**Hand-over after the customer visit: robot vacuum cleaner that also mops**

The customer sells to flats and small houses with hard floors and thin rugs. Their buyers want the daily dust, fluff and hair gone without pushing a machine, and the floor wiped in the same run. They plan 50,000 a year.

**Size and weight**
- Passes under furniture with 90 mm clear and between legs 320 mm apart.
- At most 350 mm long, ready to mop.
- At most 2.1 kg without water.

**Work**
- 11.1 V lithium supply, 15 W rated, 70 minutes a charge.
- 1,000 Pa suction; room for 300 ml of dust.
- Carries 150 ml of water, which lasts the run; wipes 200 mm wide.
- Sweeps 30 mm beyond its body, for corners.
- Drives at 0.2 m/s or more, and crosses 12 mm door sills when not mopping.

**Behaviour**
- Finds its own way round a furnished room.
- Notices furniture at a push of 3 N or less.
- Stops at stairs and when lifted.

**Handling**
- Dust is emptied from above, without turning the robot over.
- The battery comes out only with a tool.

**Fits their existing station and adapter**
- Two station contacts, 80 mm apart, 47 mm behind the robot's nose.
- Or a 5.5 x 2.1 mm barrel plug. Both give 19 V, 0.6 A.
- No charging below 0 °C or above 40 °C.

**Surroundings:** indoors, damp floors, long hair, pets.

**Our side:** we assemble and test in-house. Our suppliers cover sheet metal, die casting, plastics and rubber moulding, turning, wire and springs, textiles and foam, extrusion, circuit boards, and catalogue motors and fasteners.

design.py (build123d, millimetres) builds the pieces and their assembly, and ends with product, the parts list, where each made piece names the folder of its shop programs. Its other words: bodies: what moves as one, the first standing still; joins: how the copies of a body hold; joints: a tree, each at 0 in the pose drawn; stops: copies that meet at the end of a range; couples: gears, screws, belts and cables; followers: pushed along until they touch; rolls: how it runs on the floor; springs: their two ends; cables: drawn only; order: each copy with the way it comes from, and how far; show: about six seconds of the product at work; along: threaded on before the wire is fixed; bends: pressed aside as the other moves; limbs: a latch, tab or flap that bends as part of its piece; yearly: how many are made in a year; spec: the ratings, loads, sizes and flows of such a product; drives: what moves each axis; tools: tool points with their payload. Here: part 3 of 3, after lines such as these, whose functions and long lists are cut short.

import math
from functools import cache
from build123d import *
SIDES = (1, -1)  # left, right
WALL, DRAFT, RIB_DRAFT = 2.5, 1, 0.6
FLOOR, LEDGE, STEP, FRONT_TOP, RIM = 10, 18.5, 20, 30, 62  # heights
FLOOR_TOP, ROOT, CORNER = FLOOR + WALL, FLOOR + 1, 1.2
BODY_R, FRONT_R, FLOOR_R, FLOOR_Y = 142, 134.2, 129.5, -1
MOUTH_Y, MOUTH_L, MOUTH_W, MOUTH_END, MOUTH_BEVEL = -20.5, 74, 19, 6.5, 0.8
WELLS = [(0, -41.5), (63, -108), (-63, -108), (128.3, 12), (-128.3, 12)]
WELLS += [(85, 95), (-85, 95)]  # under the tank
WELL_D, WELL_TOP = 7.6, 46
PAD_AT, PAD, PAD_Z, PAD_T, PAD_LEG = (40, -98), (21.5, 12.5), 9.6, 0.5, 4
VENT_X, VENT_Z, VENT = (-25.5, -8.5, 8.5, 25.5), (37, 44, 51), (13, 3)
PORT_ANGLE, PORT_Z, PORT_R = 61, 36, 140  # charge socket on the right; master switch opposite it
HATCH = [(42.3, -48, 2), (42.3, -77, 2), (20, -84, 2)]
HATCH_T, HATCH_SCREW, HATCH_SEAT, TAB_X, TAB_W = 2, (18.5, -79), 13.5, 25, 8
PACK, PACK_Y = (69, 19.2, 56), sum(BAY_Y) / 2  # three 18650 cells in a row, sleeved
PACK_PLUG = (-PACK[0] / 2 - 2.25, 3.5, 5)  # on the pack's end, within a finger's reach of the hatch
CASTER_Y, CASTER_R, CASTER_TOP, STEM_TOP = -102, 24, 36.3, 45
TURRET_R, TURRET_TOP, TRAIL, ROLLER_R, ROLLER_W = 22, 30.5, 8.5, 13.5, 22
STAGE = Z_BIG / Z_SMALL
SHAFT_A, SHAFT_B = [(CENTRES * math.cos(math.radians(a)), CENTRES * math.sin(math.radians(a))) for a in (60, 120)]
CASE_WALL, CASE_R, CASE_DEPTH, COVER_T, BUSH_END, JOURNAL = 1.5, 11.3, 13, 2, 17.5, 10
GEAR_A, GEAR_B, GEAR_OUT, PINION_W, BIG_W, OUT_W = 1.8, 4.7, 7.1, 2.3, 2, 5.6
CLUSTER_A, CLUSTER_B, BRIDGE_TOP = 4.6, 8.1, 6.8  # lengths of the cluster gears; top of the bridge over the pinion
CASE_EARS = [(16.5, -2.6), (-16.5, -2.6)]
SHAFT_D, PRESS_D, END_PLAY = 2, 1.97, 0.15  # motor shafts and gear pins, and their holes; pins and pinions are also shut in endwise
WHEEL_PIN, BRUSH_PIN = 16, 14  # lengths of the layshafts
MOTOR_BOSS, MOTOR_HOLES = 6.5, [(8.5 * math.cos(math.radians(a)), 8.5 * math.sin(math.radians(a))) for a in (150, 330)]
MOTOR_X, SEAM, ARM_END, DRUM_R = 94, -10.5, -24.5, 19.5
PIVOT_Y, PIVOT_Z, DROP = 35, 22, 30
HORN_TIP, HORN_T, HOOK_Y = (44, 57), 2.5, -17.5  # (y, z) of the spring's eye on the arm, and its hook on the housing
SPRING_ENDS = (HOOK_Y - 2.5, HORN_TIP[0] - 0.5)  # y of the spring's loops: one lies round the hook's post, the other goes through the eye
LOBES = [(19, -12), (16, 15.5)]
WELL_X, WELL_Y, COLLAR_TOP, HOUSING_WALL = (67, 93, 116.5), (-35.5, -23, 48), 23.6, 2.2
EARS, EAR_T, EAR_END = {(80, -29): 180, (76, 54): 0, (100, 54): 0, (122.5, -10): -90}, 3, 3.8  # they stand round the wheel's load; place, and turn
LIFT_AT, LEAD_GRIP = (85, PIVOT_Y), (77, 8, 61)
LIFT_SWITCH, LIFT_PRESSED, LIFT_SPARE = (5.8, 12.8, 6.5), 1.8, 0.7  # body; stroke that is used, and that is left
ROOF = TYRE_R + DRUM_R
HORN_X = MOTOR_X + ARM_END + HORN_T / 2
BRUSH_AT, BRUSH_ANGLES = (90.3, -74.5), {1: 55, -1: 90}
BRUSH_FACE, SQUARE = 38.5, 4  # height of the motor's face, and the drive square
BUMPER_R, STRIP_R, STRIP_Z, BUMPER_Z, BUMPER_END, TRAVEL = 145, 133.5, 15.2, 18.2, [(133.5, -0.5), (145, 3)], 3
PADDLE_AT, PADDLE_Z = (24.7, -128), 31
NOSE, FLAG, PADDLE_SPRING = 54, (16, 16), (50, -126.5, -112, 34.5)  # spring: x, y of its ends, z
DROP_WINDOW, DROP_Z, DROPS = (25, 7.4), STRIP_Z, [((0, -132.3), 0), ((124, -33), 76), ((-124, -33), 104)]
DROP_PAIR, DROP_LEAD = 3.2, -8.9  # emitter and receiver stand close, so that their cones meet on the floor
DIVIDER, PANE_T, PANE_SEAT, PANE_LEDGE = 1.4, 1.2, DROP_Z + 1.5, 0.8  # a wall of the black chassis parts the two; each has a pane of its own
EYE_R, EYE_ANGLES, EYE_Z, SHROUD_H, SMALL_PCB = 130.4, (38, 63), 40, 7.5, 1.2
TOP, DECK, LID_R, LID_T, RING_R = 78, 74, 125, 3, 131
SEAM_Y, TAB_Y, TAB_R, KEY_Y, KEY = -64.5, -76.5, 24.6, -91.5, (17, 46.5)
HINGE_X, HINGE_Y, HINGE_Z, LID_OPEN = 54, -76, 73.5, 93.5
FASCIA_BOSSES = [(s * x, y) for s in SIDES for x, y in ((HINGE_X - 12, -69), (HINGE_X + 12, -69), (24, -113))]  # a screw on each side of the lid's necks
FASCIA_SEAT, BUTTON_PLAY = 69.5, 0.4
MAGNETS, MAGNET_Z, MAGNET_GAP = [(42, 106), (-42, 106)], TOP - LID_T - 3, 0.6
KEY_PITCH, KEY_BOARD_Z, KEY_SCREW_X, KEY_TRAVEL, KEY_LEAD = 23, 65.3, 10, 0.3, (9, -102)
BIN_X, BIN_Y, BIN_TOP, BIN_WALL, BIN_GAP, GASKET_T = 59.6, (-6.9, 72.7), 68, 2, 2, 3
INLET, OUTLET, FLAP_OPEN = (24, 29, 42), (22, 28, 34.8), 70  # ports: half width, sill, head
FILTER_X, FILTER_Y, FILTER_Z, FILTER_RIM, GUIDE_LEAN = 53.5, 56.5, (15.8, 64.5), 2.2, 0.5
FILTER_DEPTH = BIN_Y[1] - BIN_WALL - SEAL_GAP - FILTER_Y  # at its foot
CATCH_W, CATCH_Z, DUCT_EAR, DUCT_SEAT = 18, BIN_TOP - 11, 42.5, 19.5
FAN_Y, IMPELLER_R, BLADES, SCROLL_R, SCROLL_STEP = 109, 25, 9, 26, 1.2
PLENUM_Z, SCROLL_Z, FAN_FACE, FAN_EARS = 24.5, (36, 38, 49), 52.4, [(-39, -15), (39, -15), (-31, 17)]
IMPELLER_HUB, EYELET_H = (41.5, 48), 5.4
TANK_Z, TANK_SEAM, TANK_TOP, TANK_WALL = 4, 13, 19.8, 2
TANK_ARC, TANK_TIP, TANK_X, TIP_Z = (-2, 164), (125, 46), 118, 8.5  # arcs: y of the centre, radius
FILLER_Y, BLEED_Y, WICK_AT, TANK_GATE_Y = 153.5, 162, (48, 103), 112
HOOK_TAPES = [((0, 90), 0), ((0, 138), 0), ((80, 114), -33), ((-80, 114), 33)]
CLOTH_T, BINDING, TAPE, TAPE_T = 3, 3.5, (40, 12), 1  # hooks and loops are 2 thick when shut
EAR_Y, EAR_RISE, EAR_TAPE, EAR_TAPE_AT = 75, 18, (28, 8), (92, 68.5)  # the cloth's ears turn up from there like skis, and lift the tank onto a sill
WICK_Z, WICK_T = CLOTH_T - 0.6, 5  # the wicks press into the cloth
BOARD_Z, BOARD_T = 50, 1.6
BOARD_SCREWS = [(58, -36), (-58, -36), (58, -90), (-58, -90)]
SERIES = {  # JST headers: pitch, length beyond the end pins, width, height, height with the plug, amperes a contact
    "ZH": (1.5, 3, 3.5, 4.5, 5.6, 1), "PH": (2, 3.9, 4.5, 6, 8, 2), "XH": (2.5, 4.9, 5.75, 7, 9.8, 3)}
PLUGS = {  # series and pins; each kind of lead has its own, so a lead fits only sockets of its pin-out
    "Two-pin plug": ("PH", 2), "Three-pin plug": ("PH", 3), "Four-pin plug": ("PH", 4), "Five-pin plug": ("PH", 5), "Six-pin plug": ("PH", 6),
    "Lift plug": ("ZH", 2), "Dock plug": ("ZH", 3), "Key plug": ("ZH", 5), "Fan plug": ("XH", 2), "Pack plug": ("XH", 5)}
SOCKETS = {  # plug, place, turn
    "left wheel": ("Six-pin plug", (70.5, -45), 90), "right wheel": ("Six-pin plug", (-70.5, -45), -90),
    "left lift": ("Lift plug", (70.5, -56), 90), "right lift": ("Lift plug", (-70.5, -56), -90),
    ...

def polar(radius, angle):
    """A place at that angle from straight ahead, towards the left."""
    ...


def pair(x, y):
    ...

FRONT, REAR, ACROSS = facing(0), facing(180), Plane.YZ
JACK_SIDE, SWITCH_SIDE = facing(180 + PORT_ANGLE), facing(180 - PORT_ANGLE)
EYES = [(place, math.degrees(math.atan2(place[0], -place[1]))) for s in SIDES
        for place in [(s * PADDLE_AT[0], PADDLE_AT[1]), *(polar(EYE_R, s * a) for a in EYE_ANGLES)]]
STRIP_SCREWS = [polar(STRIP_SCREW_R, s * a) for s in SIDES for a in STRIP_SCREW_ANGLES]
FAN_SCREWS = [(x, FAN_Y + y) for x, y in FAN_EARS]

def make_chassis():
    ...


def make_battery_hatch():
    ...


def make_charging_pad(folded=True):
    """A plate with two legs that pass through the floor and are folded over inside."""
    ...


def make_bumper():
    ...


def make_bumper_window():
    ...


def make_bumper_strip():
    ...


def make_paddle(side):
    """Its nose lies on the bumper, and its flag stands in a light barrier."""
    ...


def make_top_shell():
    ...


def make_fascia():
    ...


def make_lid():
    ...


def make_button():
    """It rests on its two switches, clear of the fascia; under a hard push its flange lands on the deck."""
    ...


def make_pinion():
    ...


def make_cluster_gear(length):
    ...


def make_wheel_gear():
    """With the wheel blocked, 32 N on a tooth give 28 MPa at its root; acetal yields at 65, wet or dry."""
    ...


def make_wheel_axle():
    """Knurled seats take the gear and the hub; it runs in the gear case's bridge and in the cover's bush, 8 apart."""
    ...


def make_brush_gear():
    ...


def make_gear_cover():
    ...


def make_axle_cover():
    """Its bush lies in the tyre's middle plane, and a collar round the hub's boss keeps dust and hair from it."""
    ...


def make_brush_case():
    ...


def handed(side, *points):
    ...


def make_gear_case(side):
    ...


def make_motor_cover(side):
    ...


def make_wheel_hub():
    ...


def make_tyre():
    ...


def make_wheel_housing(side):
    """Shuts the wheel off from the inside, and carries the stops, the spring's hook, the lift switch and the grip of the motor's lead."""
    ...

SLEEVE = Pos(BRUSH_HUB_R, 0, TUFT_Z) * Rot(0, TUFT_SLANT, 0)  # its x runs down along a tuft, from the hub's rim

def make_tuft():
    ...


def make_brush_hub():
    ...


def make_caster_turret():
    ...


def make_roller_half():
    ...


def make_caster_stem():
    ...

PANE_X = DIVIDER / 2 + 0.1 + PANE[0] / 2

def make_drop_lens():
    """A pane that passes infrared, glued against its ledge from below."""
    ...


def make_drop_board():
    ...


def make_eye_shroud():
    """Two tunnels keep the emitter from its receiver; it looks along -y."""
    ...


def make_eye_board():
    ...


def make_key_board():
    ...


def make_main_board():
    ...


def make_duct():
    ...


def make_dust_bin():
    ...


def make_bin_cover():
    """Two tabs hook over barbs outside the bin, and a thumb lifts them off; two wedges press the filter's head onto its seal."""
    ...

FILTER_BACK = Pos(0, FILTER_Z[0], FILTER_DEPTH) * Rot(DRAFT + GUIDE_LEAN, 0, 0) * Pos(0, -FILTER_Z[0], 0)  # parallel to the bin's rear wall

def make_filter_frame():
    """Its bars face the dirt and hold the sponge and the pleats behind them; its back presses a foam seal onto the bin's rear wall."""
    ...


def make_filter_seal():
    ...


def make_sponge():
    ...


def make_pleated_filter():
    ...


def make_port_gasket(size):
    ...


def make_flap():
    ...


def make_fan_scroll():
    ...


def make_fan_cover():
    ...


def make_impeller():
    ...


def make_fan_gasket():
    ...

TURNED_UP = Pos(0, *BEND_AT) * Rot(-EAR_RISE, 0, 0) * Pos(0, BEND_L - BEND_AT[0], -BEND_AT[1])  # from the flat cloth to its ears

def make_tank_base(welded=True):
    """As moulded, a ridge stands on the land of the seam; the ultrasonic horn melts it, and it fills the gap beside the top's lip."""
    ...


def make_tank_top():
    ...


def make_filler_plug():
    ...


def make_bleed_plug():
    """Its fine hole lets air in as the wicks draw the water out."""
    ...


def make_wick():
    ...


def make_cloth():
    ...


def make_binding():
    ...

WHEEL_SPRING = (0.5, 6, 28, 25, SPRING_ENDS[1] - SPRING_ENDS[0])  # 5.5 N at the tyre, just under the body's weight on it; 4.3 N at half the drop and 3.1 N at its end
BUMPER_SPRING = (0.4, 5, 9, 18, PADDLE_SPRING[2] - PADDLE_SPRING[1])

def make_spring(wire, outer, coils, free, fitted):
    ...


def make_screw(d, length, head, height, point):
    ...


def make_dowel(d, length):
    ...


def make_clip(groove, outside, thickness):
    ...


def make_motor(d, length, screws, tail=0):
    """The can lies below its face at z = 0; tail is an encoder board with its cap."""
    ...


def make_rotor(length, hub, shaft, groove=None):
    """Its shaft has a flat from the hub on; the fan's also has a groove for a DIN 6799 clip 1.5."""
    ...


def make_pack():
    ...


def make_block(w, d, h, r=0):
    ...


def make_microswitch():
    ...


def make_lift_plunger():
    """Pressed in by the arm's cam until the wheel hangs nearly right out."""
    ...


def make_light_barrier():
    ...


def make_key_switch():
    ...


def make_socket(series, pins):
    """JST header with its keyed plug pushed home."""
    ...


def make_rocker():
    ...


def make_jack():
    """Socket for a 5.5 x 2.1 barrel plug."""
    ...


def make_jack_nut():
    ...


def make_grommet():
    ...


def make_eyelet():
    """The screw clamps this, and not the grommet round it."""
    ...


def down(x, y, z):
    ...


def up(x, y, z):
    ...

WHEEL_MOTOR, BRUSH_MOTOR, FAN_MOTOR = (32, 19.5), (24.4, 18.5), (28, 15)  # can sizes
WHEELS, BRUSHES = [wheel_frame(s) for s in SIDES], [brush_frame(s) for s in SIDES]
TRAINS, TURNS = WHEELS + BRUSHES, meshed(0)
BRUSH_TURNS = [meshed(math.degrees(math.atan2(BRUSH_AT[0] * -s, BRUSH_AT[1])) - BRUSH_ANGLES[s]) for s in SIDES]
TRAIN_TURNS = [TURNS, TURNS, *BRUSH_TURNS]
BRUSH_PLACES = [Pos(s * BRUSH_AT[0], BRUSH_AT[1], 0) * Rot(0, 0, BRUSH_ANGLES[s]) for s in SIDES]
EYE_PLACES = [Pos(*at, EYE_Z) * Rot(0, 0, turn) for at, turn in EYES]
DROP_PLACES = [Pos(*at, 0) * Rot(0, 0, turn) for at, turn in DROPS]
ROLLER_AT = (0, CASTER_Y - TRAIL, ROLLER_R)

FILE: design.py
KEY_TOP, BOARD_TOP, KEY_YS = KEY_BOARD_Z + SMALL_PCB, BOARD_Z + BOARD_T, (KEY_Y - KEY_PITCH / 2, KEY_Y + KEY_PITCH / 2)
BARRIERS = [(s * (PADDLE_AT[0] + FLAG[0]), PADDLE_AT[1] + FLAG[1], s * 45) for s in SIDES]


def on_bin(y, way):
    """The frame of the bin's leaning wall at y; its z points along way, and its y is the height."""
    return Pos(0, y, FLOOR_TOP) * Rot(-math.copysign(DRAFT, y), 0, 0) * Pos(0, 0, -FLOOR_TOP) * way.location


def socket_places(plug):
    return [Pos(*at, BOARD_TOP) * Rot(0, 0, turn) for kind, at, turn in SOCKETS.values() if kind == plug]


if __name__ == "__main__":
    screw_6, screw_9, screw_16 = (make_screw(2.2, length, 4.2, 1.8, 1.8) for length in (6.5, 9.5, 16))
    screw_large, screw_m2 = make_screw(2.9, 9.5, 5.5, 2.4, 2.3), make_screw(2, 4, 4, 1.6, 0.25)
    pinion, cluster, long_cluster = make_pinion(), make_cluster_gear(CLUSTER_A), make_cluster_gear(CLUSTER_B)
    gear_cover, axle_cover, gear_pin, long_pin = make_gear_cover(), make_axle_cover(), make_dowel(SHAFT_D, BRUSH_PIN), make_dowel(SHAFT_D, WHEEL_PIN)
    wheel_motor, wheel_rotor = make_motor(*WHEEL_MOTOR, MOTOR_HOLES, 3), make_rotor(WHEEL_MOTOR[1], GEAR_A, GEAR_A + PINION_W)
    brush_motor, brush_rotor = make_motor(*BRUSH_MOTOR, MOTOR_HOLES), make_rotor(BRUSH_MOTOR[1], GEAR_A, GEAR_A + PINION_W)
    wheel_gear, wheel_axle, wheel_hub, tyre, pivot_pin = make_wheel_gear(), make_wheel_axle(), make_wheel_hub(), make_tyre(), make_dowel(3, 50)
    brush_case, brush_gear, brush_hub, tuft = make_brush_case(), make_brush_gear(), make_brush_hub(), make_tuft()
    wheel_spring, bumper_spring, microswitch, lift_plunger = make_spring(*WHEEL_SPRING), make_spring(*BUMPER_SPRING), make_microswitch(), make_lift_plunger()
    drop_lens, drop_board, shroud, eye_board = make_drop_lens(), make_drop_board(), make_eye_shroud(), make_eye_board()
    charging_pad, roller_half, grommet, magnet, wick = make_charging_pad(), make_roller_half(), make_grommet(), make_dowel(6, 3), make_wick()
    key_switch, key_plunger, barrier = make_key_switch(), make_dowel(3.5, 3), make_light_barrier()
    tape, ear_tape, sockets = make_block(*TAPE, TAPE_T), make_block(*EAR_TAPE, TAPE_T), {plug: make_socket(*size) for plug, size in PLUGS.items()}
    fan, eyelet, clip_z = Pos(0, FAN_Y, 0), make_eyelet(), FAN_FACE - IMPELLER_HUB[0] + 0.1
    filter_face = Pos(0, FILTER_Y, FLOOR_TOP + 1.6) * Rot(GUIDE_LEAN, 0, 0) * Pos(0, 0, -FLOOR_TOP - 1.6) * REAR.location
    assembly = Compound(children=[
        Pos() * make_chassis(),  # Chassis-1
        Pos() * make_top_shell(),  # Top shell-1
        *[up(*at, WELL_TOP) * screw_large for at in WELLS],  # Shell screw
        Pos() * make_fascia(),  # Fascia-1
        *[up(*at, FASCIA_SEAT - 1.8) * screw_6 for at in FASCIA_BOSSES],  # Fascia screw
        Pos() * make_lid(),  # Lid-1
        *[Pos(*at, z) * magnet for z in (MAGNET_Z, MAGNET_Z - MAGNET_GAP - 3) for at in MAGNETS],  # Magnet
        Pos(0, KEY_Y, 0) * make_button(),  # Button-1
        Pos(0, KEY_Y, KEY_BOARD_Z) * make_key_board(),  # Key board-1
        *[Pos(0, y, KEY_TOP) * key_switch for y in KEY_YS],  # Key switch
        *[Pos(0, y, KEY_TOP + 2) * key_plunger for y in KEY_YS],  # Key plunger
        *[up(*at, KEY_BOARD_Z) * screw_6 for at in pair(KEY_SCREW_X, KEY_Y)],  # Key screw
        Pos() * make_bumper(),  # Bumper-1

        Pos() * make_bumper_window(),  # Bumper window-1
        Pos() * make_bumper_strip(),  # Bumper strip-1
        *[up(*at, STRIP_Z + 1.8) * screw_6 for at in STRIP_SCREWS],  # Strip screw
        Pos(*PADDLE_AT, PADDLE_Z) * make_paddle(1),  # Left paddle-1
        Pos(-PADDLE_AT[0], PADDLE_AT[1], PADDLE_Z) * make_paddle(-1),  # Right paddle-1
        *[Pos(s * PADDLE_SPRING[0], PADDLE_SPRING[1], PADDLE_SPRING[3]) * REAR.location * bumper_spring for s in SIDES],  # Bumper spring
        Pos() * make_battery_hatch(),  # Battery hatch-1
        *[up(*at, FLOOR + 2) * screw_6 for at in pair(*HATCH_SCREW)],  # Hatch screw
        Pos(0, PACK_Y, FLOOR + HATCH_T) * make_pack(),  # Battery pack-1
        *[Pos(*at, PAD_Z) * charging_pad for at in pair(*PAD_AT)],  # Charging pad
        JACK_SIDE.location * Pos(0, PORT_Z, PORT_R) * make_jack(),  # Charge socket-1
        JACK_SIDE.location * Pos(0, PORT_Z, PORT_R - 5.85) * make_jack_nut(),  # Socket nut-1
        SWITCH_SIDE.location * Pos(0, PORT_Z, PORT_R) * Rot(0, 0, 90) * make_rocker(),  # Master switch-1
        Pos(0, CASTER_Y, 0) * make_caster_turret(),  # Caster turret-1
        Pos(0, CASTER_Y, TURRET_TOP - 2) * make_caster_stem(),  # Caster stem-1
        Pos(0, CASTER_Y, STEM_TOP + 0.22) * make_clip(3.2, 7, 0.6),  # Stem clip-1
        *[Pos(ROLLER_AT) * Rot(0, 90 * s, 0) * roller_half for s in SIDES],  # Roller half
        Pos(ROLLER_AT) * Rot(0, 90, 0) * Pos(0, 0, -15) * make_dowel(3, 30),  # Roller axle-1
        WHEELS[0] * make_gear_case(1),  # Left gear case-1
        WHEELS[1] * make_gear_case(-1),  # Right gear case-1
        WHEELS[0] * make_motor_cover(1),  # Left motor cover-1
        WHEELS[1] * make_motor_cover(-1),  # Right motor cover-1
        *[f * up(*at, SEAM - 2) * screw_6 for f, s in zip(WHEELS, SIDES) for at in handed(s, *LOBES)],  # Arm screw
        *[f * wheel_motor for f in WHEELS],  # Wheel motor
        *[f * Rot(0, 0, TURNS[3]) * wheel_rotor for f in WHEELS],  # Wheel rotor
        *[f * brush_motor for f in BRUSHES],  # Brush motor
        *[f * Rot(0, 0, t[3]) * brush_rotor for f, t in zip(BRUSHES, BRUSH_TURNS)],  # Brush rotor
        *[f * down(*at, CASE_WALL) * screw_m2 for f in TRAINS for at in MOTOR_HOLES],  # Motor screw
        *[f * Pos(0, 0, GEAR_A) * Rot(0, 0, t[3]) * pinion for f, t in zip(TRAINS, TRAIN_TURNS)],  # Pinion
        *[f * Pos(*at, 0) * long_pin for f in WHEELS for at in (SHAFT_A, SHAFT_B)],  # Long gear pin
        *[f * Pos(*at, 0) * gear_pin for f in BRUSHES for at in (SHAFT_A, SHAFT_B)],  # Gear pin
        *[f * Pos(*SHAFT_A, GEAR_A) * Rot(0, 0, t[2]) * cluster for f, t in zip(TRAINS, TRAIN_TURNS)],  # Cluster gear
        *[f * Pos(*SHAFT_B, GEAR_B) * Rot(0, 0, t[1]) * long_cluster for f, t in zip(TRAINS, TRAIN_TURNS)],  # Long cluster gear
        *[f * gear_cover for f in BRUSHES],  # Gear cover
        *[f * axle_cover for f in WHEELS],  # Axle cover
        *[f * down(*at, CASE_DEPTH + COVER_T) * screw_6 for f in WHEELS for at in CASE_EARS],  # Cover screw
        *[f * wheel_gear for f in WHEELS],  # Wheel gear
        *[f * wheel_hub for f in WHEELS],  # Wheel hub
        *[f * tyre for f in WHEELS],  # Tyre
        *[f * wheel_axle for f in WHEELS],  # Wheel axle
        *[Pos(s * WELL_X[0], PIVOT_Y, PIVOT_Z) * Rot(0, 90 * s, 0) * pivot_pin for s in SIDES],  # Pivot pin
        Pos() * make_wheel_housing(1),  # Left wheel housing-1
        Pos() * make_wheel_housing(-1),  # Right wheel housing-1
        *[down(s * x, y, COLLAR_TOP + EAR_T) * screw_large for s in SIDES for x, y in EARS],  # Housing screw
        *[Pos(s * HORN_X, SPRING_ENDS[0], HORN_TIP[1]) * REAR.location * wheel_spring for s in SIDES],  # Wheel spring
        *[Pos(*at, ROOF + HOUSING_WALL) * microswitch for at in pair(*LIFT_AT)],  # Lift switch
        *[Pos(*at, ROOF + HOUSING_WALL) * lift_plunger for at in pair(*LIFT_AT)],  # Lift plunger
        *[f * brush_case for f in BRUSHES],  # Brush case
        *[f * up(*at, CASE_DEPTH - 2) * screw_9 for f in BRUSHES for at in CASE_EARS],  # Brush screw
        *[f * Rot(0, 0, t[0]) * brush_gear for f, t in zip(BRUSHES, BRUSH_TURNS)],  # Brush gear
        *[f * brush_hub for f in BRUSH_PLACES],  # Brush hub
        *[f * Rot(0, 0, 120 * k) * tuft for f in BRUSH_PLACES for k in range(3)],  # Tuft
        *[f * Rot(0, 0, turn) * Pos(PANE_X, 0, PANE_SEAT - PANE_T) * drop_lens for f in DROP_PLACES for turn in (0, 180)],  # Drop lens
        *[f * Pos(0, 0, COLLAR_TOP) * drop_board for f in DROP_PLACES],  # Drop board
        *[f * shroud for f in EYE_PLACES],  # Eye shroud
        *[f * Pos(0, 0, SHROUD_H) * eye_board for f in EYE_PLACES],  # Eye board
        *[f * down(0, 0, SHROUD_H + SMALL_PCB) * screw_16 for f in EYE_PLACES],  # Eye screw
        Pos(0, 0, BOARD_Z) * make_main_board(),  # Main board-1
        *[down(*at, BOARD_TOP) * screw_large for at in BOARD_SCREWS],  # Board screw
        *[Pos(x, y, BOARD_Z) * Rot(0, 0, -turn) * barrier for x, y, turn in BARRIERS],  # Light barrier
        *[f * sockets["Two-pin plug"] for f in socket_places("Two-pin plug")],  # Two-pin plug
        *[f * sockets["Three-pin plug"] for f in socket_places("Three-pin plug")],  # Three-pin plug
        *[f * sockets["Four-pin plug"] for f in socket_places("Four-pin plug")],  # Four-pin plug
        *[f * sockets["Five-pin plug"] for f in socket_places("Five-pin plug")],  # Five-pin plug
        *[f * sockets["Six-pin plug"] for f in socket_places("Six-pin plug")],  # Six-pin plug
        *[f * sockets["Lift plug"] for f in socket_places("Lift plug")],  # Lift plug
        *[f * sockets["Dock plug"] for f in socket_places("Dock plug")],  # Dock plug
        *[f * sockets["Key plug"] for f in socket_places("Key plug")],  # Key plug
        *[f * sockets["Fan plug"] for f in socket_places("Fan plug")],  # Fan plug
        *[f * sockets["Pack plug"] for f in socket_places("Pack plug")],  # Pack plug
        Pos() * make_duct(),  # Duct-1
        *[down(*at, DUCT_SEAT + 2) * screw_6 for at in pair(DUCT_EAR, MOUTH_Y)],  # Duct screw
        Pos() * make_dust_bin(),  # Dust bin-1
        Pos() * make_bin_cover(),  # Bin cover-1
        on_bin(BIN_Y[0], FRONT) * make_port_gasket(INLET),  # Inlet gasket-1
        on_bin(BIN_Y[1], REAR) * make_port_gasket(OUTLET),  # Outlet gasket-1
        on_bin(BIN_Y[0], FRONT) * Pos(0, 0, -BIN_WALL - 0.5) * make_flap(),  # Inlet flap-1
        filter_face * make_filter_frame(),  # Filter frame-1
        filter_face * Pos(0, 0, 1.2) * make_sponge(),  # Sponge-1
        filter_face * Pos(0, 0, 4.2) * make_pleated_filter(),  # Pleated filter-1
        filter_face * FILTER_BACK * make_filter_seal(),  # Filter seal-1
        fan * make_fan_scroll(),  # Fan scroll-1
        fan * make_fan_cover(),  # Fan cover-1
        fan * make_impeller(),  # Impeller-1
        fan * up(0, 0, FAN_FACE) * make_motor(*FAN_MOTOR, pair(7, 0)),  # Fan motor-1
        fan * up(0, 0, FAN_FACE) * make_rotor(FAN_MOTOR[1], FAN_FACE - IMPELLER_HUB[1], clip_z + 1.5, clip_z),  # Fan rotor-1
        fan * up(0, 0, FAN_FACE - clip_z - 0.02) * make_clip(1.5, 4, 0.4),  # Impeller clip-1
        *[fan * up(*at, FAN_FACE - 1.8) * screw_m2 for at in pair(7, 0)],  # Fan motor screw
        fan * Pos(0, 0, STEP + WALL) * make_fan_gasket(),  # Fan gasket-1
        *[Pos(*at, SCROLL_Z[0]) * grommet for at in FAN_SCREWS],  # Grommet
        *[Pos(*at, SCROLL_Z[0] - 1.5) * eyelet for at in FAN_SCREWS],  # Eyelet
        *[down(*at, SCROLL_Z[0] - 1.5 + EYELET_H) * screw_16 for at in FAN_SCREWS],  # Fan screw
        Pos() * make_tank_base(),  # Tank base-1
        Pos() * make_tank_top(),  # Tank top-1
        Pos(0, FILLER_Y - 1, TANK_TOP) * make_filler_plug(),  # Filler plug-1
        Pos(0, BLEED_Y, TIP_Z) * make_bleed_plug(),  # Bleed plug-1
        *[Pos(*at, WICK_Z) * wick for at in pair(*WICK_AT)],  # Wick
        *[Pos(*at, CLOTH_T + TAPE_T) * Rot(0, 0, turn) * tape for at, turn in HOOK_TAPES],  # Hook tape
        *[Pos(*at, CLOTH_T) * Rot(0, 0, turn) * tape for at, turn in HOOK_TAPES],  # Loop tape
        *[TURNED_UP * Pos(*at, CLOTH_T + TAPE_T) * ear_tape for at in pair(*EAR_TAPE_AT)],  # Ear hook tape
        *[TURNED_UP * Pos(*at, CLOTH_T) * ear_tape for at in pair(*EAR_TAPE_AT)],  # Ear loop tape
        Pos() * make_cloth(),  # Cloth-1
        Pos() * make_binding(),  # Cloth binding-1
    ])


# The product

NAMES = {1: "left", -1: "right"}
ABOVE, BELOW, AHEAD, BEHIND = (0, 0, 1), (0, 0, -1), (0, -1, 0), (0, 1, 0)
BLACK, GLOSS, WHITE, SMOKE = "#2c2c2e plastic", "#18181a plastic", "#f0f2ec plastic", "#6f675c plastic"


def copies(name, first, last=None):
    return [f"{name}-{k}" for k in range(first, (last or first) + 1)]


def made(name, material, finish, **more):
    return {name: {"folder": name.lower().replace(" ", "_"), "material": material, "finish": finish, **more}}


def bought(name, what, finish, material, grams, **more):
    return {name: {"bought": what, "finish": finish, "material": material, "grams": grams, **more}}


def motor(name, what, grams, screws):
    tapped = [{"male": False, "d": 2, "pitch": 0.4, "from": [x, y, 0], "to": [x, y, -3.5]} for x, y in screws]
    return bought(f"{name} motor", what, "zinc steel", "steel", grams - 0.6, threads=tapped) | bought(f"{name} rotor", what, "steel", "steel", 0.6)


def put(what, way=None, travel=30, **more):
    step = {"put": [what] if isinstance(what, str) else what, **more}
    return step | {"from": list(way), "travel": travel} if way else step


def group(name, *steps):
    return {"group": name, "steps": list(steps)}


def hinge(name, on, moves, at, axis, **more):
    return {"name": name, "type": "hinge", "on": on, "moves": moves, "at": list(at), "axis": list(axis), **more}


def gear_train(k, name, carrier, kind, case, gear, cover, pins):
    """Bodies, joints, couples, joins and steps of the k-th gear train; the steps end before its output gear."""
    frame, n = TRAINS[k - 1], 2 - k % 2
    out = tuple((frame * Pos(0, 0, 1)).position - frame.position)
    back, axis = tuple(-v for v in out), (1, 0, 0) if kind == "Wheel" else (0, 0, -SIDES[n - 1])
    first, second, pinion, screws = f"Cluster gear-{k}", f"Long cluster gear-{k}", f"Pinion-{k}", copies("Motor screw", 2 * k - 1, 2 * k)
    stages = [(f"{name} second gear", SHAFT_B, [second]), (f"{name} first gear", SHAFT_A, [first]), (f"{name} rotor", (0, 0), [f"{kind} rotor-{n}", pinion])]
    chain = [(name, gear), (stages[0][0], second), (stages[1][0], first), (stages[2][0], pinion)]
    return {
        "bodies": {stage: members for stage, _, members in stages},
        "fixed": [case, f"{kind} motor-{n}", cover, *pins, *screws],
        "joints": [hinge(stage, carrier, stage, (frame * Pos(*at, GEAR_OUT)).position, axis) for stage, at, _ in [(name, (0, 0), []), *stages]],
        "couples": [{"follows": b, "drive": a, "ratio": -STAGE, "between": [small, big]} for (a, big), (b, small) in zip(chain, chain[1:])],
        "joins": [[pinion, f"{kind} rotor-{n}", "press"], *([pin, seat, "press"] for pin in pins for seat in (case, cover))],
        "steps": [put(case), put(pins, out, 15), group(f"{name} motor", put([f"{kind} motor-{n}", f"{kind} rotor-{n}"]), put(pinion, out, 6)),
                  put(f"@{name} motor", back, 25), put(screws, out, 18), put(first, out, 15), put(second, out, 14)]}


def loom(name, d, colours, points, start=ABOVE, side=1, fan=(0, 0, 0), moving=None, pins=None, terminals=None):
    """Wires that leave their terminals, fan apart, run as a bundle through points given for the left side, and come down into their plug."""
    flip, (kind, at, turn) = lambda v: Vector(side * Vector(v).X, Vector(v).Y, Vector(v).Z), SOCKETS[name]
    series, count = PLUGS[kind]
    pitch, *_, mated, _ = SERIES[series]
    spots, plug = [flip(p) for p in points], Pos(*at, BOARD_TOP + mated) * Rot(0, 0, turn)
    back = spots[-1] - plug.position
    spots += [plug.position + Vector(back.X, back.Y).normalized() * 5 + Vector(0, 0, 5), plug.position]
    ways = [w.normalized() for w in (flip(start), *((b - a).normalized() + (c - b).normalized() for a, b, c in zip(spots, spots[1:], spots[2:])), Vector(BELOW))]
    cores, n = [], len(colours)
    for k, (colour, pin) in enumerate(zip(colours, pins or range(n))):
        aside, path = Plane((0, 0, 0), z_dir=ways[0]).x_dir.rotate(Axis((0, 0, 0), ways[0]), 360 * k / n), []
        for spot, way in zip(spots, ways):
            aside = (aside - way * aside.dot(way)).normalized()
            path.append(spot + aside * (d / 2 / math.sin(math.pi / n) if n > 1 else 0))
        path[0] = spots[0] + flip(fan) * (terminals[k] if terminals else k - (n - 1) / 2) if any(fan) else path[0]
        path[-1] = (plug * Pos(pitch * (pin - (count - 1) / 2), 0)).position
        cores.append({"d": d, "finish": f"{colour} plastic", "through": [[moving if moving and i < 2 else "frame", list(p), list(w)] for i, (p, w) in enumerate(zip(path, ways))]})
    return cores


bodies = {"frame": ["Chassis-1"],
          "bumper": ["Bumper-1", "Bumper window-1", "Bumper strip-1", *copies("Strip screw", 1, 6)],
          "lid": ["Lid-1", *copies("Magnet", 1, 2)],
          "button": ["Button-1", *copies("Key plunger", 1, 2)],
          "bin": ["Dust bin-1", "Bin cover-1", "Inlet gasket-1", "Outlet gasket-1", "Inlet flap-1", "Filter frame-1", "Sponge-1", "Pleated filter-1", "Filter seal-1"],
          "fan": ["Impeller-1", "Fan rotor-1", "Impeller clip-1"],
          "caster": ["Caster turret-1", "Caster stem-1", "Stem clip-1", "Roller axle-1"],
          "roller": copies("Roller half", 1, 2)}
joints = [{"name": "bumper", "type": "slide", "on": "frame", "moves": "bumper", "at": [0, -BUMPER_R, EYE_Z], "axis": BEHIND, "range": [0, TRAVEL]},  # hit on one side, it also rocks about the other peg
          hinge("lid", "frame", "lid", (0, HINGE_Y, HINGE_Z), (1, 0, 0), range=[0, LID_OPEN], holds_by="hand"),  # magnets keep it shut, and open it leans past centre on its stop
          {"name": "bin", "type": "slide", "on": "frame", "moves": "bin", "at": [0, 30, BIN_TOP], "axis": ABOVE, "range": [0, 70], "comes_out": True, "lifts_off": True, "after": {"lid": LID_OPEN}},
          {"name": "button", "type": "slide", "on": "frame", "moves": "button", "at": [0, KEY_Y, TOP], "axis": BELOW, "range": [-BUTTON_PLAY, KEY_TRAVEL],
           "holds_by": ["Key plunger-1", "Key switch-1"]},
          hinge("fan", "frame", "fan", (0, FAN_Y, FAN_FACE), ABOVE),
          hinge("caster swivel", "frame", "caster", (0, CASTER_Y, CASTER_TOP), ABOVE),
          hinge("caster roller", "caster", "roller", ROLLER_AT, (1, 0, 0))]
stops = [{"joint": "bumper", "at": at, "between": ["Bumper strip-1", "Chassis-1"]} for at in (0, TRAVEL)]
stops += [{"joint": "lid", "at": 0, "between": ["Lid-1", "Top shell-1"]}, {"joint": "lid", "at": LID_OPEN, "between": ["Lid-1", "Top shell-1"]},
          {"joint": "button", "at": -BUTTON_PLAY, "between": ["Button-1", "Fascia-1"]}, {"joint": "button", "at": KEY_TRAVEL, "between": ["Key plunger-1", "Key switch-1"]}]
plugs = [c for plug in PLUGS for c in copies(plug, 1, len(socket_places(plug)))]
joins = [["Bumper window-1", "Bumper-1", "weld"], ["Caster stem-1", "Caster turret-1", "press"], ["Roller axle-1", "Caster turret-1", "snap"], ["Roller half-1", "Roller half-2", "weld"],
         ["Impeller-1", "Fan rotor-1", "press"], ["Fan cover-1", "Fan scroll-1", "weld"], ["Fan gasket-1", "Chassis-1", "glue"], ["Master switch-1", "Chassis-1", "snap"],
         ["Bin cover-1", "Dust bin-1", "snap"], *([c, "Filter frame-1", "glue"] for c in ("Pleated filter-1", "Filter seal-1")),
         *([c, "Dust bin-1", "glue"] for c in ("Inlet gasket-1", "Outlet gasket-1", "Inlet flap-1")),
         ["Tank top-1", "Chassis-1", "snap"],
         ["Tank top-1", "Tank base-1", "weld"], ["Filler plug-1", "Tank top-1", "press"], ["Bleed plug-1", "Tank base-1", "press"],
         *([c, "Tank base-1", "press"] for c in copies("Wick", 1, 2)), *([c, "Tank base-1", "glue"] for c in copies("Hook tape", 1, 4) + copies("Ear hook tape", 1, 2)),
         *([c, "Cloth-1", "sew"] for c in ["Cloth binding-1", *copies("Loop tape", 1, 4), *copies("Ear loop tape", 1, 2)]),
         *([c, "Lid-1", "glue"] for c in copies("Magnet", 1, 2)), *([c, "Top shell-1", "glue"] for c in copies("Magnet", 3, 4)),
         *([c, "Key board-1", "solder"] for c in copies("Key switch", 1, 2)), *([c, "Main board-1", "solder"] for c in plugs + copies("Light barrier", 1, 2)),
         *([c, "Chassis-1", "stake"] for c in copies("Charging pad", 1, 2)),
         *([c, "Chassis-1", "glue"] for c in copies("Drop lens", 1, 6) + copies("Drop board", 1, 3))]
couples, drives, springs, followers, modules, brushes = [], [], [], [], [], []

for n, side in enumerate(SIDES, 1):
    name, Name, out, inward = NAMES[side], NAMES[side].title(), (side, 0, 0), (-side, 0, 0)
    arm, housing, cover, paddle = f"{name} arm", f"{Name} wheel housing-1", f"{Name} motor cover-1", f"{Name} paddle-1"
    switch, plunger = f"Lift switch-{n}", f"Lift plunger-{n}"
    two, tufts = lambda piece: copies(piece, 2 * n - 1, 2 * n), copies("Tuft", 3 * n - 2, 3 * n)
    wheel = gear_train(n, f"{name} wheel", arm, "Wheel", f"{Name} gear case-1", f"Wheel gear-{n}", f"Axle cover-{n}", two("Long gear pin"))
    brush = gear_train(n + 2, f"{name} brush", "frame", "Brush", f"Brush case-{n}", f"Brush gear-{n}", f"Gear cover-{n}", two("Gear pin"))
    bodies |= {arm: [*wheel["fixed"], cover, f"Pivot pin-{n}", *two("Arm screw"), *two("Cover screw")], f"{name} paddle": [paddle], f"{name} lift switch": [plunger],
               f"{name} wheel": [f"Wheel hub-{n}", f"Tyre-{n}", f"Wheel gear-{n}", f"Wheel axle-{n}"],
               f"{name} brush": [f"Brush gear-{n}", f"Brush hub-{n}", *tufts], **wheel["bodies"], **brush["bodies"]}
    joints += [hinge(f"{name} suspension", "frame", arm, (side * MOTOR_X, PIVOT_Y, PIVOT_Z), (1, 0, 0), range=[0, DROP], holds_by="load", lifted=True),
               hinge(f"{name} paddle", "frame", f"{name} paddle", (side * PADDLE_AT[0], PADDLE_AT[1], PADDLE_Z), (0, 0, side), range=[0, 6]),
               {"name": f"{name} lift switch", "type": "slide", "on": "frame", "moves": f"{name} lift switch", "at": [side * LIFT_AT[0], LIFT_AT[1], ROOF], "axis": BELOW, "range": [-LIFT_SPARE, LIFT_PRESSED]},
               *wheel["joints"], *brush["joints"]]
    stops += [{"joint": f"{name} lift switch", "at": at, "between": [plunger, switch]} for at in (-LIFT_SPARE, LIFT_PRESSED)]
    stops += [{"joint": f"{name} suspension", "at": at, "between": [part, housing]} for at, part in ((0, f"{Name} gear case-1"), (DROP, cover))]
    couples += wheel["couples"] + brush["couples"]
    joins += [*wheel["joins"], *brush["joins"], [f"Pivot pin-{n}", f"{Name} gear case-1", "press"], [f"Tyre-{n}", f"Wheel hub-{n}", "overmould"], [switch, housing, "snap"],
              *([f"Wheel axle-{n}", f"Wheel {c}-{n}", "press"] for c in ("hub", "gear")), [f"Brush hub-{n}", f"Brush gear-{n}", "press"], *([f"Brush hub-{n}", c, "overmould"] for c in tufts)]
    # On 11.1 V. Wheels: 2 mN m at 4250 rpm, and 7.3 mN m at the driver's limit of 0.4 A; brushes: 0.8 mN m at 7500 rpm; both through 54.9 to 1 at 75 %.
    drives += [{"joint": f"{name} wheel", "by": [f"Wheel motor-{n}", f"Wheel rotor-{n}"], "rated": 0.08, "peak": 0.3, "speed": 465, "brake": False},
               {"joint": f"{name} brush", "by": [f"Brush motor-{n}", f"Brush rotor-{n}"], "rated": 0.03, "peak": 0.12, "speed": 820, "brake": False}]
    x, y0, y1, z = PADDLE_SPRING
    springs += [{"copy": f"Wheel spring-{n}", "from": ["frame", [side * HORN_X, SPRING_ENDS[0], HORN_TIP[1]]], "to": [arm, [side * HORN_X, SPRING_ENDS[1], HORN_TIP[1]]]},
                {"copy": f"Bumper spring-{n}", "from": [f"{name} paddle", [side * x, y0, z]], "to": ["frame", [side * x, y1, z]]}]
    followers += [{"joint": f"{name} paddle", "between": [paddle, "Bumper-1"], "toward": -1},
                  {"joint": f"{name} lift switch", "between": [plunger, f"{Name} gear case-1"], "toward": 1}]
    modules += [group(f"{name} drive", *wheel["steps"],
                      group(f"{name} wheel", put(f"Wheel hub-{n}"), put(f"Tyre-{n}", inward, 15),
                            put(f"Wheel axle-{n}", out, 18), put(f"Axle cover-{n}", inward, 14), put(f"Wheel gear-{n}", inward, 9)),
                      put(f"@{name} wheel", out, 18), put(two("Cover screw"), out, 15), put(cover, inward, 16), put(two("Arm screw"), inward, 24), put(f"Pivot pin-{n}", inward, 52)),
                put(f"@{name} drive", ABOVE, 70), put(housing, ABOVE, 45), put(copies("Housing screw", 4 * n - 3, 4 * n), ABOVE, 50),
                put([switch, plunger], ABOVE, 10), put(f"Wheel spring-{n}", ABOVE, 10),
                group(f"{name} brush drive", *brush["steps"], put(f"Brush gear-{n}", BELOW, 8), put(f"Gear cover-{n}", BELOW, 18)),
                put(f"@{name} brush drive", ABOVE, 40), put(two("Brush screw"), ABOVE, 40),
                put(paddle, ABOVE, 15), put(f"Bumper spring-{n}", ABOVE, 10)]
    arms = [Plane(BRUSH_PLACES[n - 1] * Rot(0, 0, 120 * k) * SLEEVE).x_dir for k in range(3)]
    brushes += [group(f"{name} brush", put(f"Brush hub-{n}"), *(put(c, way, 10) for c, way in zip(tufts, arms))), put(f"@{name} brush", BELOW, 15)]
# Fan: 9 W in and 6.3 W out at 15000 rpm; a rim speed of 39 m/s gives about 1000 Pa.
drives.append({"joint": "fan", "by": ["Fan motor-1", "Fan rotor-1"], "rated": 0.004, "peak": 0.008, "speed": 90000, "brake": False})

order = [
    put("Chassis-1"), put(copies("Charging pad", 1, 2), BELOW, 10),
    put("Charge socket-1", JACK_SIDE.z_dir, 18), put("Socket nut-1", path=[list(JACK_SIDE.z_dir * -12), [0, 0, 40]]), put("Master switch-1", SWITCH_SIDE.z_dir, 22),
    group("roller", put("Roller half-1"), put("Roller half-2", (-1, 0, 0), 5), put("Roller axle-1", (1, 0, 0))),
    group("caster", put("Caster turret-1"), put("Caster stem-1", BELOW, 45), put("@roller", BELOW, 25)), put("@caster", BELOW, 40), put("Stem clip-1", (-1, 0, 0), 7),
    put(copies("Drop lens", 1, 6), BELOW, 10), put(copies("Drop board", 1, 3), ABOVE, 10), put("Duct-1", ABOVE, 15), put(copies("Duct screw", 1, 2), ABOVE, 35),
    *modules,
    group("fan", put("Fan cover-1"), put(["Fan motor-1", "Fan rotor-1"], ABOVE, 15), put(copies("Fan motor screw", 1, 2), BELOW, 15), put("Impeller-1", BELOW, 12),
          put("Impeller clip-1", (-1, 0, 0), 4), put("Fan scroll-1", BELOW, 15), put(copies("Grommet", 1, 3), ABOVE, 8), put(copies("Eyelet", 1, 3), ABOVE, 8)),
    put("Fan gasket-1", ABOVE, 45), put("@fan", ABOVE, 45), put(copies("Fan screw", 1, 3), ABOVE, 35),
    put(copies("Eye shroud", 1, 6), ABOVE, 10), put(copies("Eye board", 1, 6), ABOVE, 10), put(copies("Eye screw", 1, 6), ABOVE, 20),
    group("main board", put("Main board-1"), put(plugs, ABOVE, 10), put(copies("Light barrier", 1, 2), BELOW, 10)), put("@main board", ABOVE, 20), put(copies("Board screw", 1, 4), ABOVE, 15),
    group("top", put("Top shell-1"), put(copies("Magnet", 3, 4), ABOVE, 8),
          group("bin", put("Dust bin-1"), put("Inlet gasket-1", AHEAD, 8), put("Outlet gasket-1", BEHIND, 8), put("Inlet flap-1", BEHIND, 10),
                group("filter", put("Filter frame-1"), put("Sponge-1", BEHIND, 12), put("Pleated filter-1", BEHIND, 12), put("Filter seal-1", BEHIND, 5)),
                put("@filter", ABOVE, 58), put("Bin cover-1", ABOVE, 18)),
          put("@bin", ABOVE, 70),
          group("lid", put("Lid-1"), put(copies("Magnet", 1, 2), BELOW, 8)), put("@lid", ABOVE, 25),
          put("Button-1", ABOVE, 10), put("Fascia-1", ABOVE, 12), put(copies("Fascia screw", 1, 6), BELOW, 15),
          group("keys", put("Key board-1"), *(put([f"Key switch-{k}", f"Key plunger-{k}"], ABOVE, 8) for k in (1, 2))), put("@keys", BELOW, 15), put(copies("Key screw", 1, 2), BELOW, 12)),
    put("@top", ABOVE, 70), put(copies("Shell screw", 1, 7), BELOW, 50),
    group("bumper", put("Bumper-1"), put("Bumper window-1", AHEAD, 125)), put("@bumper", AHEAD, 150), put("Bumper strip-1", BELOW, 20), put(copies("Strip screw", 1, 6), BELOW, 20),
    put("Battery pack-1", BELOW, 70),
    put("Battery hatch-1", turn={"at": [0, HATCH[0][1], FLOOR + HATCH_T], "axis": [1, 0, 0], "angle": 12}, path=[[0, -1.6, -0.4], [0, 0, -15]]), put(copies("Hatch screw", 1, 2), BELOW, 12),
    *brushes,
    group("tank", put("Tank base-1"), put(copies("Wick", 1, 2), BELOW, 8), put("Bleed plug-1", BELOW, 8), put("Tank top-1", ABOVE, 10), put("Filler plug-1", ABOVE, 6),
          group("cloth", put("Cloth-1"), put("Cloth binding-1", BELOW, 5), *(put([f"Loop tape-{k}", f"Hook tape-{k}"], ABOVE, 5) for k in range(1, 5)),
                *(put([f"Ear loop tape-{k}", f"Ear hook tape-{k}"], ABOVE, 5) for k in (1, 2))),
          put("@cloth", BELOW, 5)),
    put("@tank", BEHIND, 100)]

# Rails. PACK: three cells, 11.1 V, 2 Ah, 4 A at most, protected; through a slow 3.15 A fuse and the master switch it becomes VBAT: 1.35 A in use,
#     3.3 A with all four geared motors blocked and the fan starting. The pack's and the switch's leads have two cores and two contacts of 2 A or more on each pole.
#   DOCK: 19 V, 0.6 A, from the pads or the socket, whose three plugs have one pin-out, through a diode of its own into an LT3652 charger: 0.67 A, then 12.55 V, only between 0 and 40 C of the pack's thermistor.
#     It lies ahead of the master switch, needs no controller, and starts a flat pack with 0.1 A. Off the dock it is shut down, and a second diode holds its input at the pack's voltage.
#   3V3: step-down converter, 0.8 A, fed through diodes from DOCK or VBAT. The controller switches two branches of it: AUX for the encoders and the sensors' loads, and IR, in pulses, for all emitters.
#     Asleep, with both and the radio off, the robot takes under 1 mA.
# Wheel motors (0.13 A, limited to 0.4 A): one DRV8870 each; five-core leads, which also carry AUX and the encoder's signal. They speed up at 0.5 m/s2; the robot would rock back at 1.5.
# Brush motors (0.1 A, 0.4 A stalled): one low-side MOSFET each, with a shunt that the controller reads and a resettable fuse; fan (0.8 A, 1.6 A starting): a MOSFET; two-core leads.
# Three drop and six obstacle sensors: IR and one analogue input each, read lit and dark; without a difference there is no floor. Three-core leads.
# Lift switches, light barriers and keys: inputs of the controller.
# There are no brakes and no stop button
POWER, SENSOR, INWARD = ("red", "black"), ("red", "yellow", "black"), tuple(-SWITCH_SIDE.z_dir)
cables = [*loom("fan", 1.2, POWER, [(11, FAN_Y, FAN_FACE + FAN_MOTOR[1] + 1), (30, 100, 65), (60, 86, 64), (81, 55, 65), (81, -12, 66), (68, -25, 66)], (1, -0.3, 0)),
          *loom("switch", 1.2, ("red",) * 4, [(107.5, 59.6, PORT_Z), (96, 58, 43), (89, 55, 56), (88.8, 40, 65), (88.8, -12, 65), (78, -31, 67)], INWARD, fan=(0, 0, 1), terminals=(-4, -3, 3, 4)),
          *loom("jack", 1, POWER, [(111, 61.5, PORT_Z), (97, 58, 43), (88, 55, 56), (82, 38, 65), (81, -12, 66), (68, -25, 66)], INWARD, -1, (0, 0, 4), pins=(0, 2)),
          *loom("battery", 1.2, ("red", "red", "yellow", "black", "black"), [(-PACK_PLUG[0], PACK_Y + PACK_PLUG[1], FLOOR + HATCH_T + PACK_PLUG[2] + 8), (37.2, -57.5, 46), (35, -45, 55), (29, -32, 59), (35, -29, 63), (39.5, -37, 65)],
                ABOVE, -1, (0, 2, 0)),  # its loop lets the plug out of the hatch
          *loom("front drop", 0.8, SENSOR, [(DROP_LEAD, DROPS[0][0][1], COLLAR_TOP + SMALL_PCB), (-9.5, -131, 45), (-10.5, -128, 59)], fan=(2, 0, 0)),
          *loom("keys", 0.8, ("red", "white", "green", "blue", "black"), [(*KEY_LEAD, KEY_BOARD_Z), (5, -105, 61), (-12, -108, 60.5), (-32, -107, 61), (-41, -97, 61.5), (-32, -87, 61), (-8, -85, 60),
                                                                          (12, -93, 60), (30, -103, 60.5), (41, -97, 61), (39, -87, 63.5)], BELOW, fan=(0, 2, 0))]  # its loop lets the top be stood up beside the chassis

for side in SIDES:
    name = NAMES[side]
    cables += [*loom(f"{name} wheel", 0.8, ("black", "yellow", "red", "orange", "brown"), [(73.9, 12.1, 36.1), (74.2, 19, 38.7), (77, 27, 45), (77.3, 26, 53), (77, 17, 60), LEAD_GRIP, (77, -14, 61)],
                     (0, 0.94, 0.34), side, moving=f"{name} arm"),
               *loom(f"{name} lift", 0.8, ("green", "black"), [(LIFT_AT[0], LIFT_AT[1] - 2.5, ROOF + HOUSING_WALL + 9), (85, 22, 64.5), (85, -14, 65), (84, -42, 63)], (0, -1, 1), side, (0, 5, 0)),
               *loom(f"{name} brush", 0.8, POWER, [(*BRUSH_AT, BRUSH_FACE + BRUSH_MOTOR[1] + 1), (86, -71, 64)], ABOVE, side, (11.7, 14.2, 0)),
               *loom(f"{name} drop", 0.8, SENSOR, [(DROP_PLACES[1] * Pos(DROP_LEAD, 0, COLLAR_TOP + SMALL_PCB)).position, (121.3, -42, 45), (113, -47, 60), (95, -56, 64.5)], ABOVE, side, (0.5, 1.9, 0)),
               *loom(f"{name} pad", 1, [POWER[side < 0]], [(PAD_AT[0] + 9, PAD_AT[1], FLOOR_TOP + PAD_T), (48, -92, 26), (46.5, -80, 41), (43.5, -73, 47.8), (38.5, -68, 50), (38, -65, 59)], ABOVE, side, pins=[1 - side])]
    for k, (at, turn) in enumerate(EYES[:3]):
        x, y = (v * (1 - 5.3 / EYE_R) for v in at)
        between = [[(44, -113, 63), (55, -100, 64.5)], [], [(106, -72, 62.5), (90, -89, 64)]][k]
        cables += loom(f"{name} eyes", 0.8, SENSOR, [(x, y, EYE_Z + SHROUD_H + SMALL_PCB), (x, y, 56), *between], ABOVE, side, (*polar(3.6, turn + 90), 0), pins=(0, k + 1, 4))

DETECTOR = "plunger microswitch 12.8 x 5.8 x 6.5, stroke 2.5, 30 V 0.1 A"
product = {
    "name": "Robot vacuum and mop",
    "yearly": 50000,
    "pieces": {
        **made("Chassis", "ABS", BLACK), **made("Top shell", "ABS", GLOSS), **made("Fascia", "ABS", BLACK), **made("Lid", "ABS", BLACK), **made("Button", "PC", GLOSS),
        **made("Bumper", "ABS", BLACK), **made("Bumper window", "PC", "#5c1410 plastic"), **made("Bumper strip", "ABS", BLACK), **made("Battery hatch", "ABS", BLACK),
        **made("Left paddle", "acetal (POM)", BLACK), **made("Right paddle", "acetal (POM)", BLACK), **made("Charging pad", "brass C260", "nickel", set=True),
        **made("Caster turret", "ABS", GLOSS), **made("Roller half", "ABS", GLOSS), **made("Caster stem", "cold-heading steel C10C", "zinc steel"),
        **made("Left gear case", "ABS", GLOSS), **made("Right gear case", "ABS", GLOSS), **made("Left motor cover", "ABS", GLOSS), **made("Right motor cover", "ABS", GLOSS),
        **made("Left wheel housing", "ABS", GLOSS), **made("Right wheel housing", "ABS", GLOSS), **made("Wheel hub", "PA6", GLOSS), **made("Tyre", "TPE", "#343436 plastic"),
        **made("Pinion", "acetal (POM)", WHITE), **made("Cluster gear", "acetal (POM)", WHITE), **made("Long cluster gear", "acetal (POM)", WHITE), **made("Brush gear", "PA6", WHITE),
        **made("Wheel gear", "acetal (POM)", WHITE), **made("Wheel axle", "free-cutting steel 11SMnPb30", "nickel"), **made("Axle cover", "acetal (POM)", BLACK),
        **made("Gear cover", "acetal (POM)", BLACK), **made("Brush case", "ABS", BLACK), **made("Brush hub", "TPE", WHITE),
        **made("Wheel spring", "spring steel", "steel"), **made("Bumper spring", "stainless steel 304", "steel"),
        **made("Drop lens", "PC", "#3a383c plastic"), **made("Eye shroud", "ABS", BLACK),
        **made("Main board", "FR4", "green"), **made("Key board", "FR4", "green"), **made("Drop board", "FR4", "green"), **made("Eye board", "FR4", "green"),
        **made("Duct", "ABS", "#66748a plastic"), **made("Dust bin", "PC", "clear"), **made("Bin cover", "PC", "clear"), **made("Filter frame", "ABS", WHITE),
        **made("Sponge", "foam", "dark grey foam"), **made("Inlet gasket", "foam", "black foam"), **made("Outlet gasket", "foam", "black foam"), **made("Fan gasket", "foam", "black foam"),
        **made("Filter seal", "foam", "black foam"),
        **made("Inlet flap", "rubber EPDM", "grey rubber"), **made("Fan scroll", "ABS", BLACK), **made("Fan cover", "ABS", BLACK), **made("Impeller", "PA6-GF30", WHITE),
        **made("Tank base", "ABS", SMOKE, set=True), **made("Tank top", "ABS", SMOKE), **made("Filler plug", "silicone", WHITE), **made("Bleed plug", "silicone", "black rubber"),
        **made("Wick", "felt", "white felt"), **made("Cloth", "fabric", "#d6d8cf fabric"), **made("Cloth binding", "fabric", "#e8e8ee fabric"),
        **motor("Wheel", "DC motor RF-500TB 12 V 1 W with flatted shaft and Hall encoder", 50, MOTOR_HOLES), **motor("Brush", "DC motor RF-310 12 V 0.7 W with flatted shaft", 30, MOTOR_HOLES),
        **motor("Fan", "brushless DC motor 2815 with driver, 12 V 9 W, shaft flatted and grooved", 50, pair(7, 0)),
        **bought("Battery pack", "lithium-ion pack 3S1P 18650, 11.1 V 2000 mAh, with protection board, thermistor and JST PH socket", "blue plastic", "steel", 150),
        **bought("Tuft", "nylon bristle tuft, filament 0.2", "#6c6c70 plastic", "PA6", 0.5, flexible=True),
        **bought("Pleated filter", "pleated HEPA filter paper, 6 deep", "white", "card", 4),
        **bought("Hook tape", "hook-and-loop tape 40 x 12", "black plastic", "PA6", 0.2), **bought("Loop tape", "hook-and-loop tape 40 x 12", "white felt", "PA6", 0.2),
        **bought("Ear hook tape", "hook-and-loop tape 28 x 8", "black plastic", "PA6", 0.1), **bought("Ear loop tape", "hook-and-loop tape 28 x 8", "white felt", "PA6", 0.1),
        **bought("Grommet", "rubber grommet for a hole of 5.5", "black rubber", "rubber", 0.3), **bought("Eyelet", "flanged brass eyelet 3.2 x 5.4", "brass", "brass", 0.25),
        **bought("Lift switch", DETECTOR, "black plastic", "PBT-GF30", 0.6), **bought("Lift plunger", DETECTOR, WHITE, "PBT-GF30", 0.04),
        **bought("Light barrier", "slotted light barrier ITR9608", "black plastic", "PC", 0.6),
        **bought("Key switch", "tactile switch 6 x 6 x 5, 12 V 50 mA", "black plastic", "PA6", 0.2), **bought("Key plunger", "tactile switch 6 x 6 x 5, 12 V 50 mA", "black plastic", "PA6", 0.05),
        **{k: v for plug, (series, n) in PLUGS.items() for k, v in bought(plug, f"JST {series} header and plug, {n} pins, {SERIES[series][-1]} A each", WHITE, "PA6", 0.1 * SERIES[series][0] * n).items()},
        "Master switch": {"bought": "SWITCH rocker"}, "Charge socket": {"bought": "JACK 5.5x2.1"}, "Socket nut": {"bought": "ISO4035 M8x1"},
        "Magnet": {"bought": "MAGNET 6x3"}, "Stem clip": {"bought": "DIN6799 3.2"}, "Impeller clip": {"bought": "DIN6799 1.5"},
        "Gear pin": {"bought": "ISO2338 2x14"}, "Long gear pin": {"bought": "ISO2338 2x16"}, "Pivot pin": {"bought": "ISO2338 3x50"}, "Roller axle": {"bought": "ISO2338 3x30"},
        **{f"{k} screw": {"bought": "TAPPING 2.2x6.5"} for k in ("Fascia", "Key", "Strip", "Hatch", "Arm", "Cover", "Duct")},
        "Brush screw": {"bought": "TAPPING 2.2x9.5"}, **{f"{k} screw": {"bought": "TAPPING 2.2x16"} for k in ("Fan", "Eye")},
        **{f"{k} screw": {"bought": "TAPPING 2.9x9.5"} for k in ("Shell", "Housing", "Board")},
        **{f"{k} screw": {"bought": "ISO7045 M2x4"} for k in ("Motor", "Fan motor")}},  # these two have a locking patch
    "bodies": bodies, "joins": joins, "joints": joints, "stops": stops, "couples": couples, "followers": followers, "springs": springs, "drives": drives,
    "bends": [["Tuft-4", "Right gear case-1"], ["Tuft-4", "Wheel motor-2"]],
    "limbs": [{"name": "flap", "of": "Inlet flap-1", "box": [[-30, 20, -1], [30, INLET[2] + 1, 2]], "at": [0, BIN_Y[0] + BIN_WALL, INLET[2] + 1], "axis": [1, 0, 0], "range": [0, FLAP_OPEN]}],
    "rolls": {"along": AHEAD, "wheels": [["left wheel", "Tyre-1"], ["right wheel", "Tyre-2"], ["caster roller", "Roller half-1", "Roller half-2"]]},
    "tools": [{"on": "Tank base-1", "at": [0, 110, TANK_SEAM], "payload_kg": 0.15}],
    "cables": cables, "order": order,
    "show": [{"move": {"button": KEY_TRAVEL}, "seconds": 0.15},
             {"move": {"button": 0, "roll": 300, "left brush": 1440, "right brush": 1440, "fan": 7200, "flap": FLAP_OPEN}, "seconds": 2.2, "steady": True},
             {"move": {"bumper": TRAVEL}, "seconds": 0.2},
             {"move": {"roll": 200, "bumper": 0, "caster swivel": 180, "left brush": 2160, "right brush": 2160, "fan": 10800}, "seconds": 1},
             {"move": {"lid": LID_OPEN, "flap": 0}, "seconds": 0.8}, {"move": {"bin": 65}, "seconds": 0.7}, {"move": {"bin": 0}, "seconds": 0.6}, {"move": {"lid": 0}, "seconds": 0.7}],
    "spec": {"size": [None, 316, 78], "grams": 1850, "volts": 11.1, "watts": 15, "run_hours": 1.17,
             "flows": [{"of": "air", "bar": 0.01, "in": [0, MOUTH_Y, FLOOR_TOP], "out": [0, FILTER_Y - 5, 40], "open": {"flap": FLAP_OPEN}, "bore": 10},  # as far as the filter
                       {"of": "air", "bar": 0.01, "in": [0, FILTER_Y + FILTER_DEPTH, 31], "out": [VENT_X[2], BODY_R - 1.5, VENT_Z[1]], "bore": 2.5}]}}
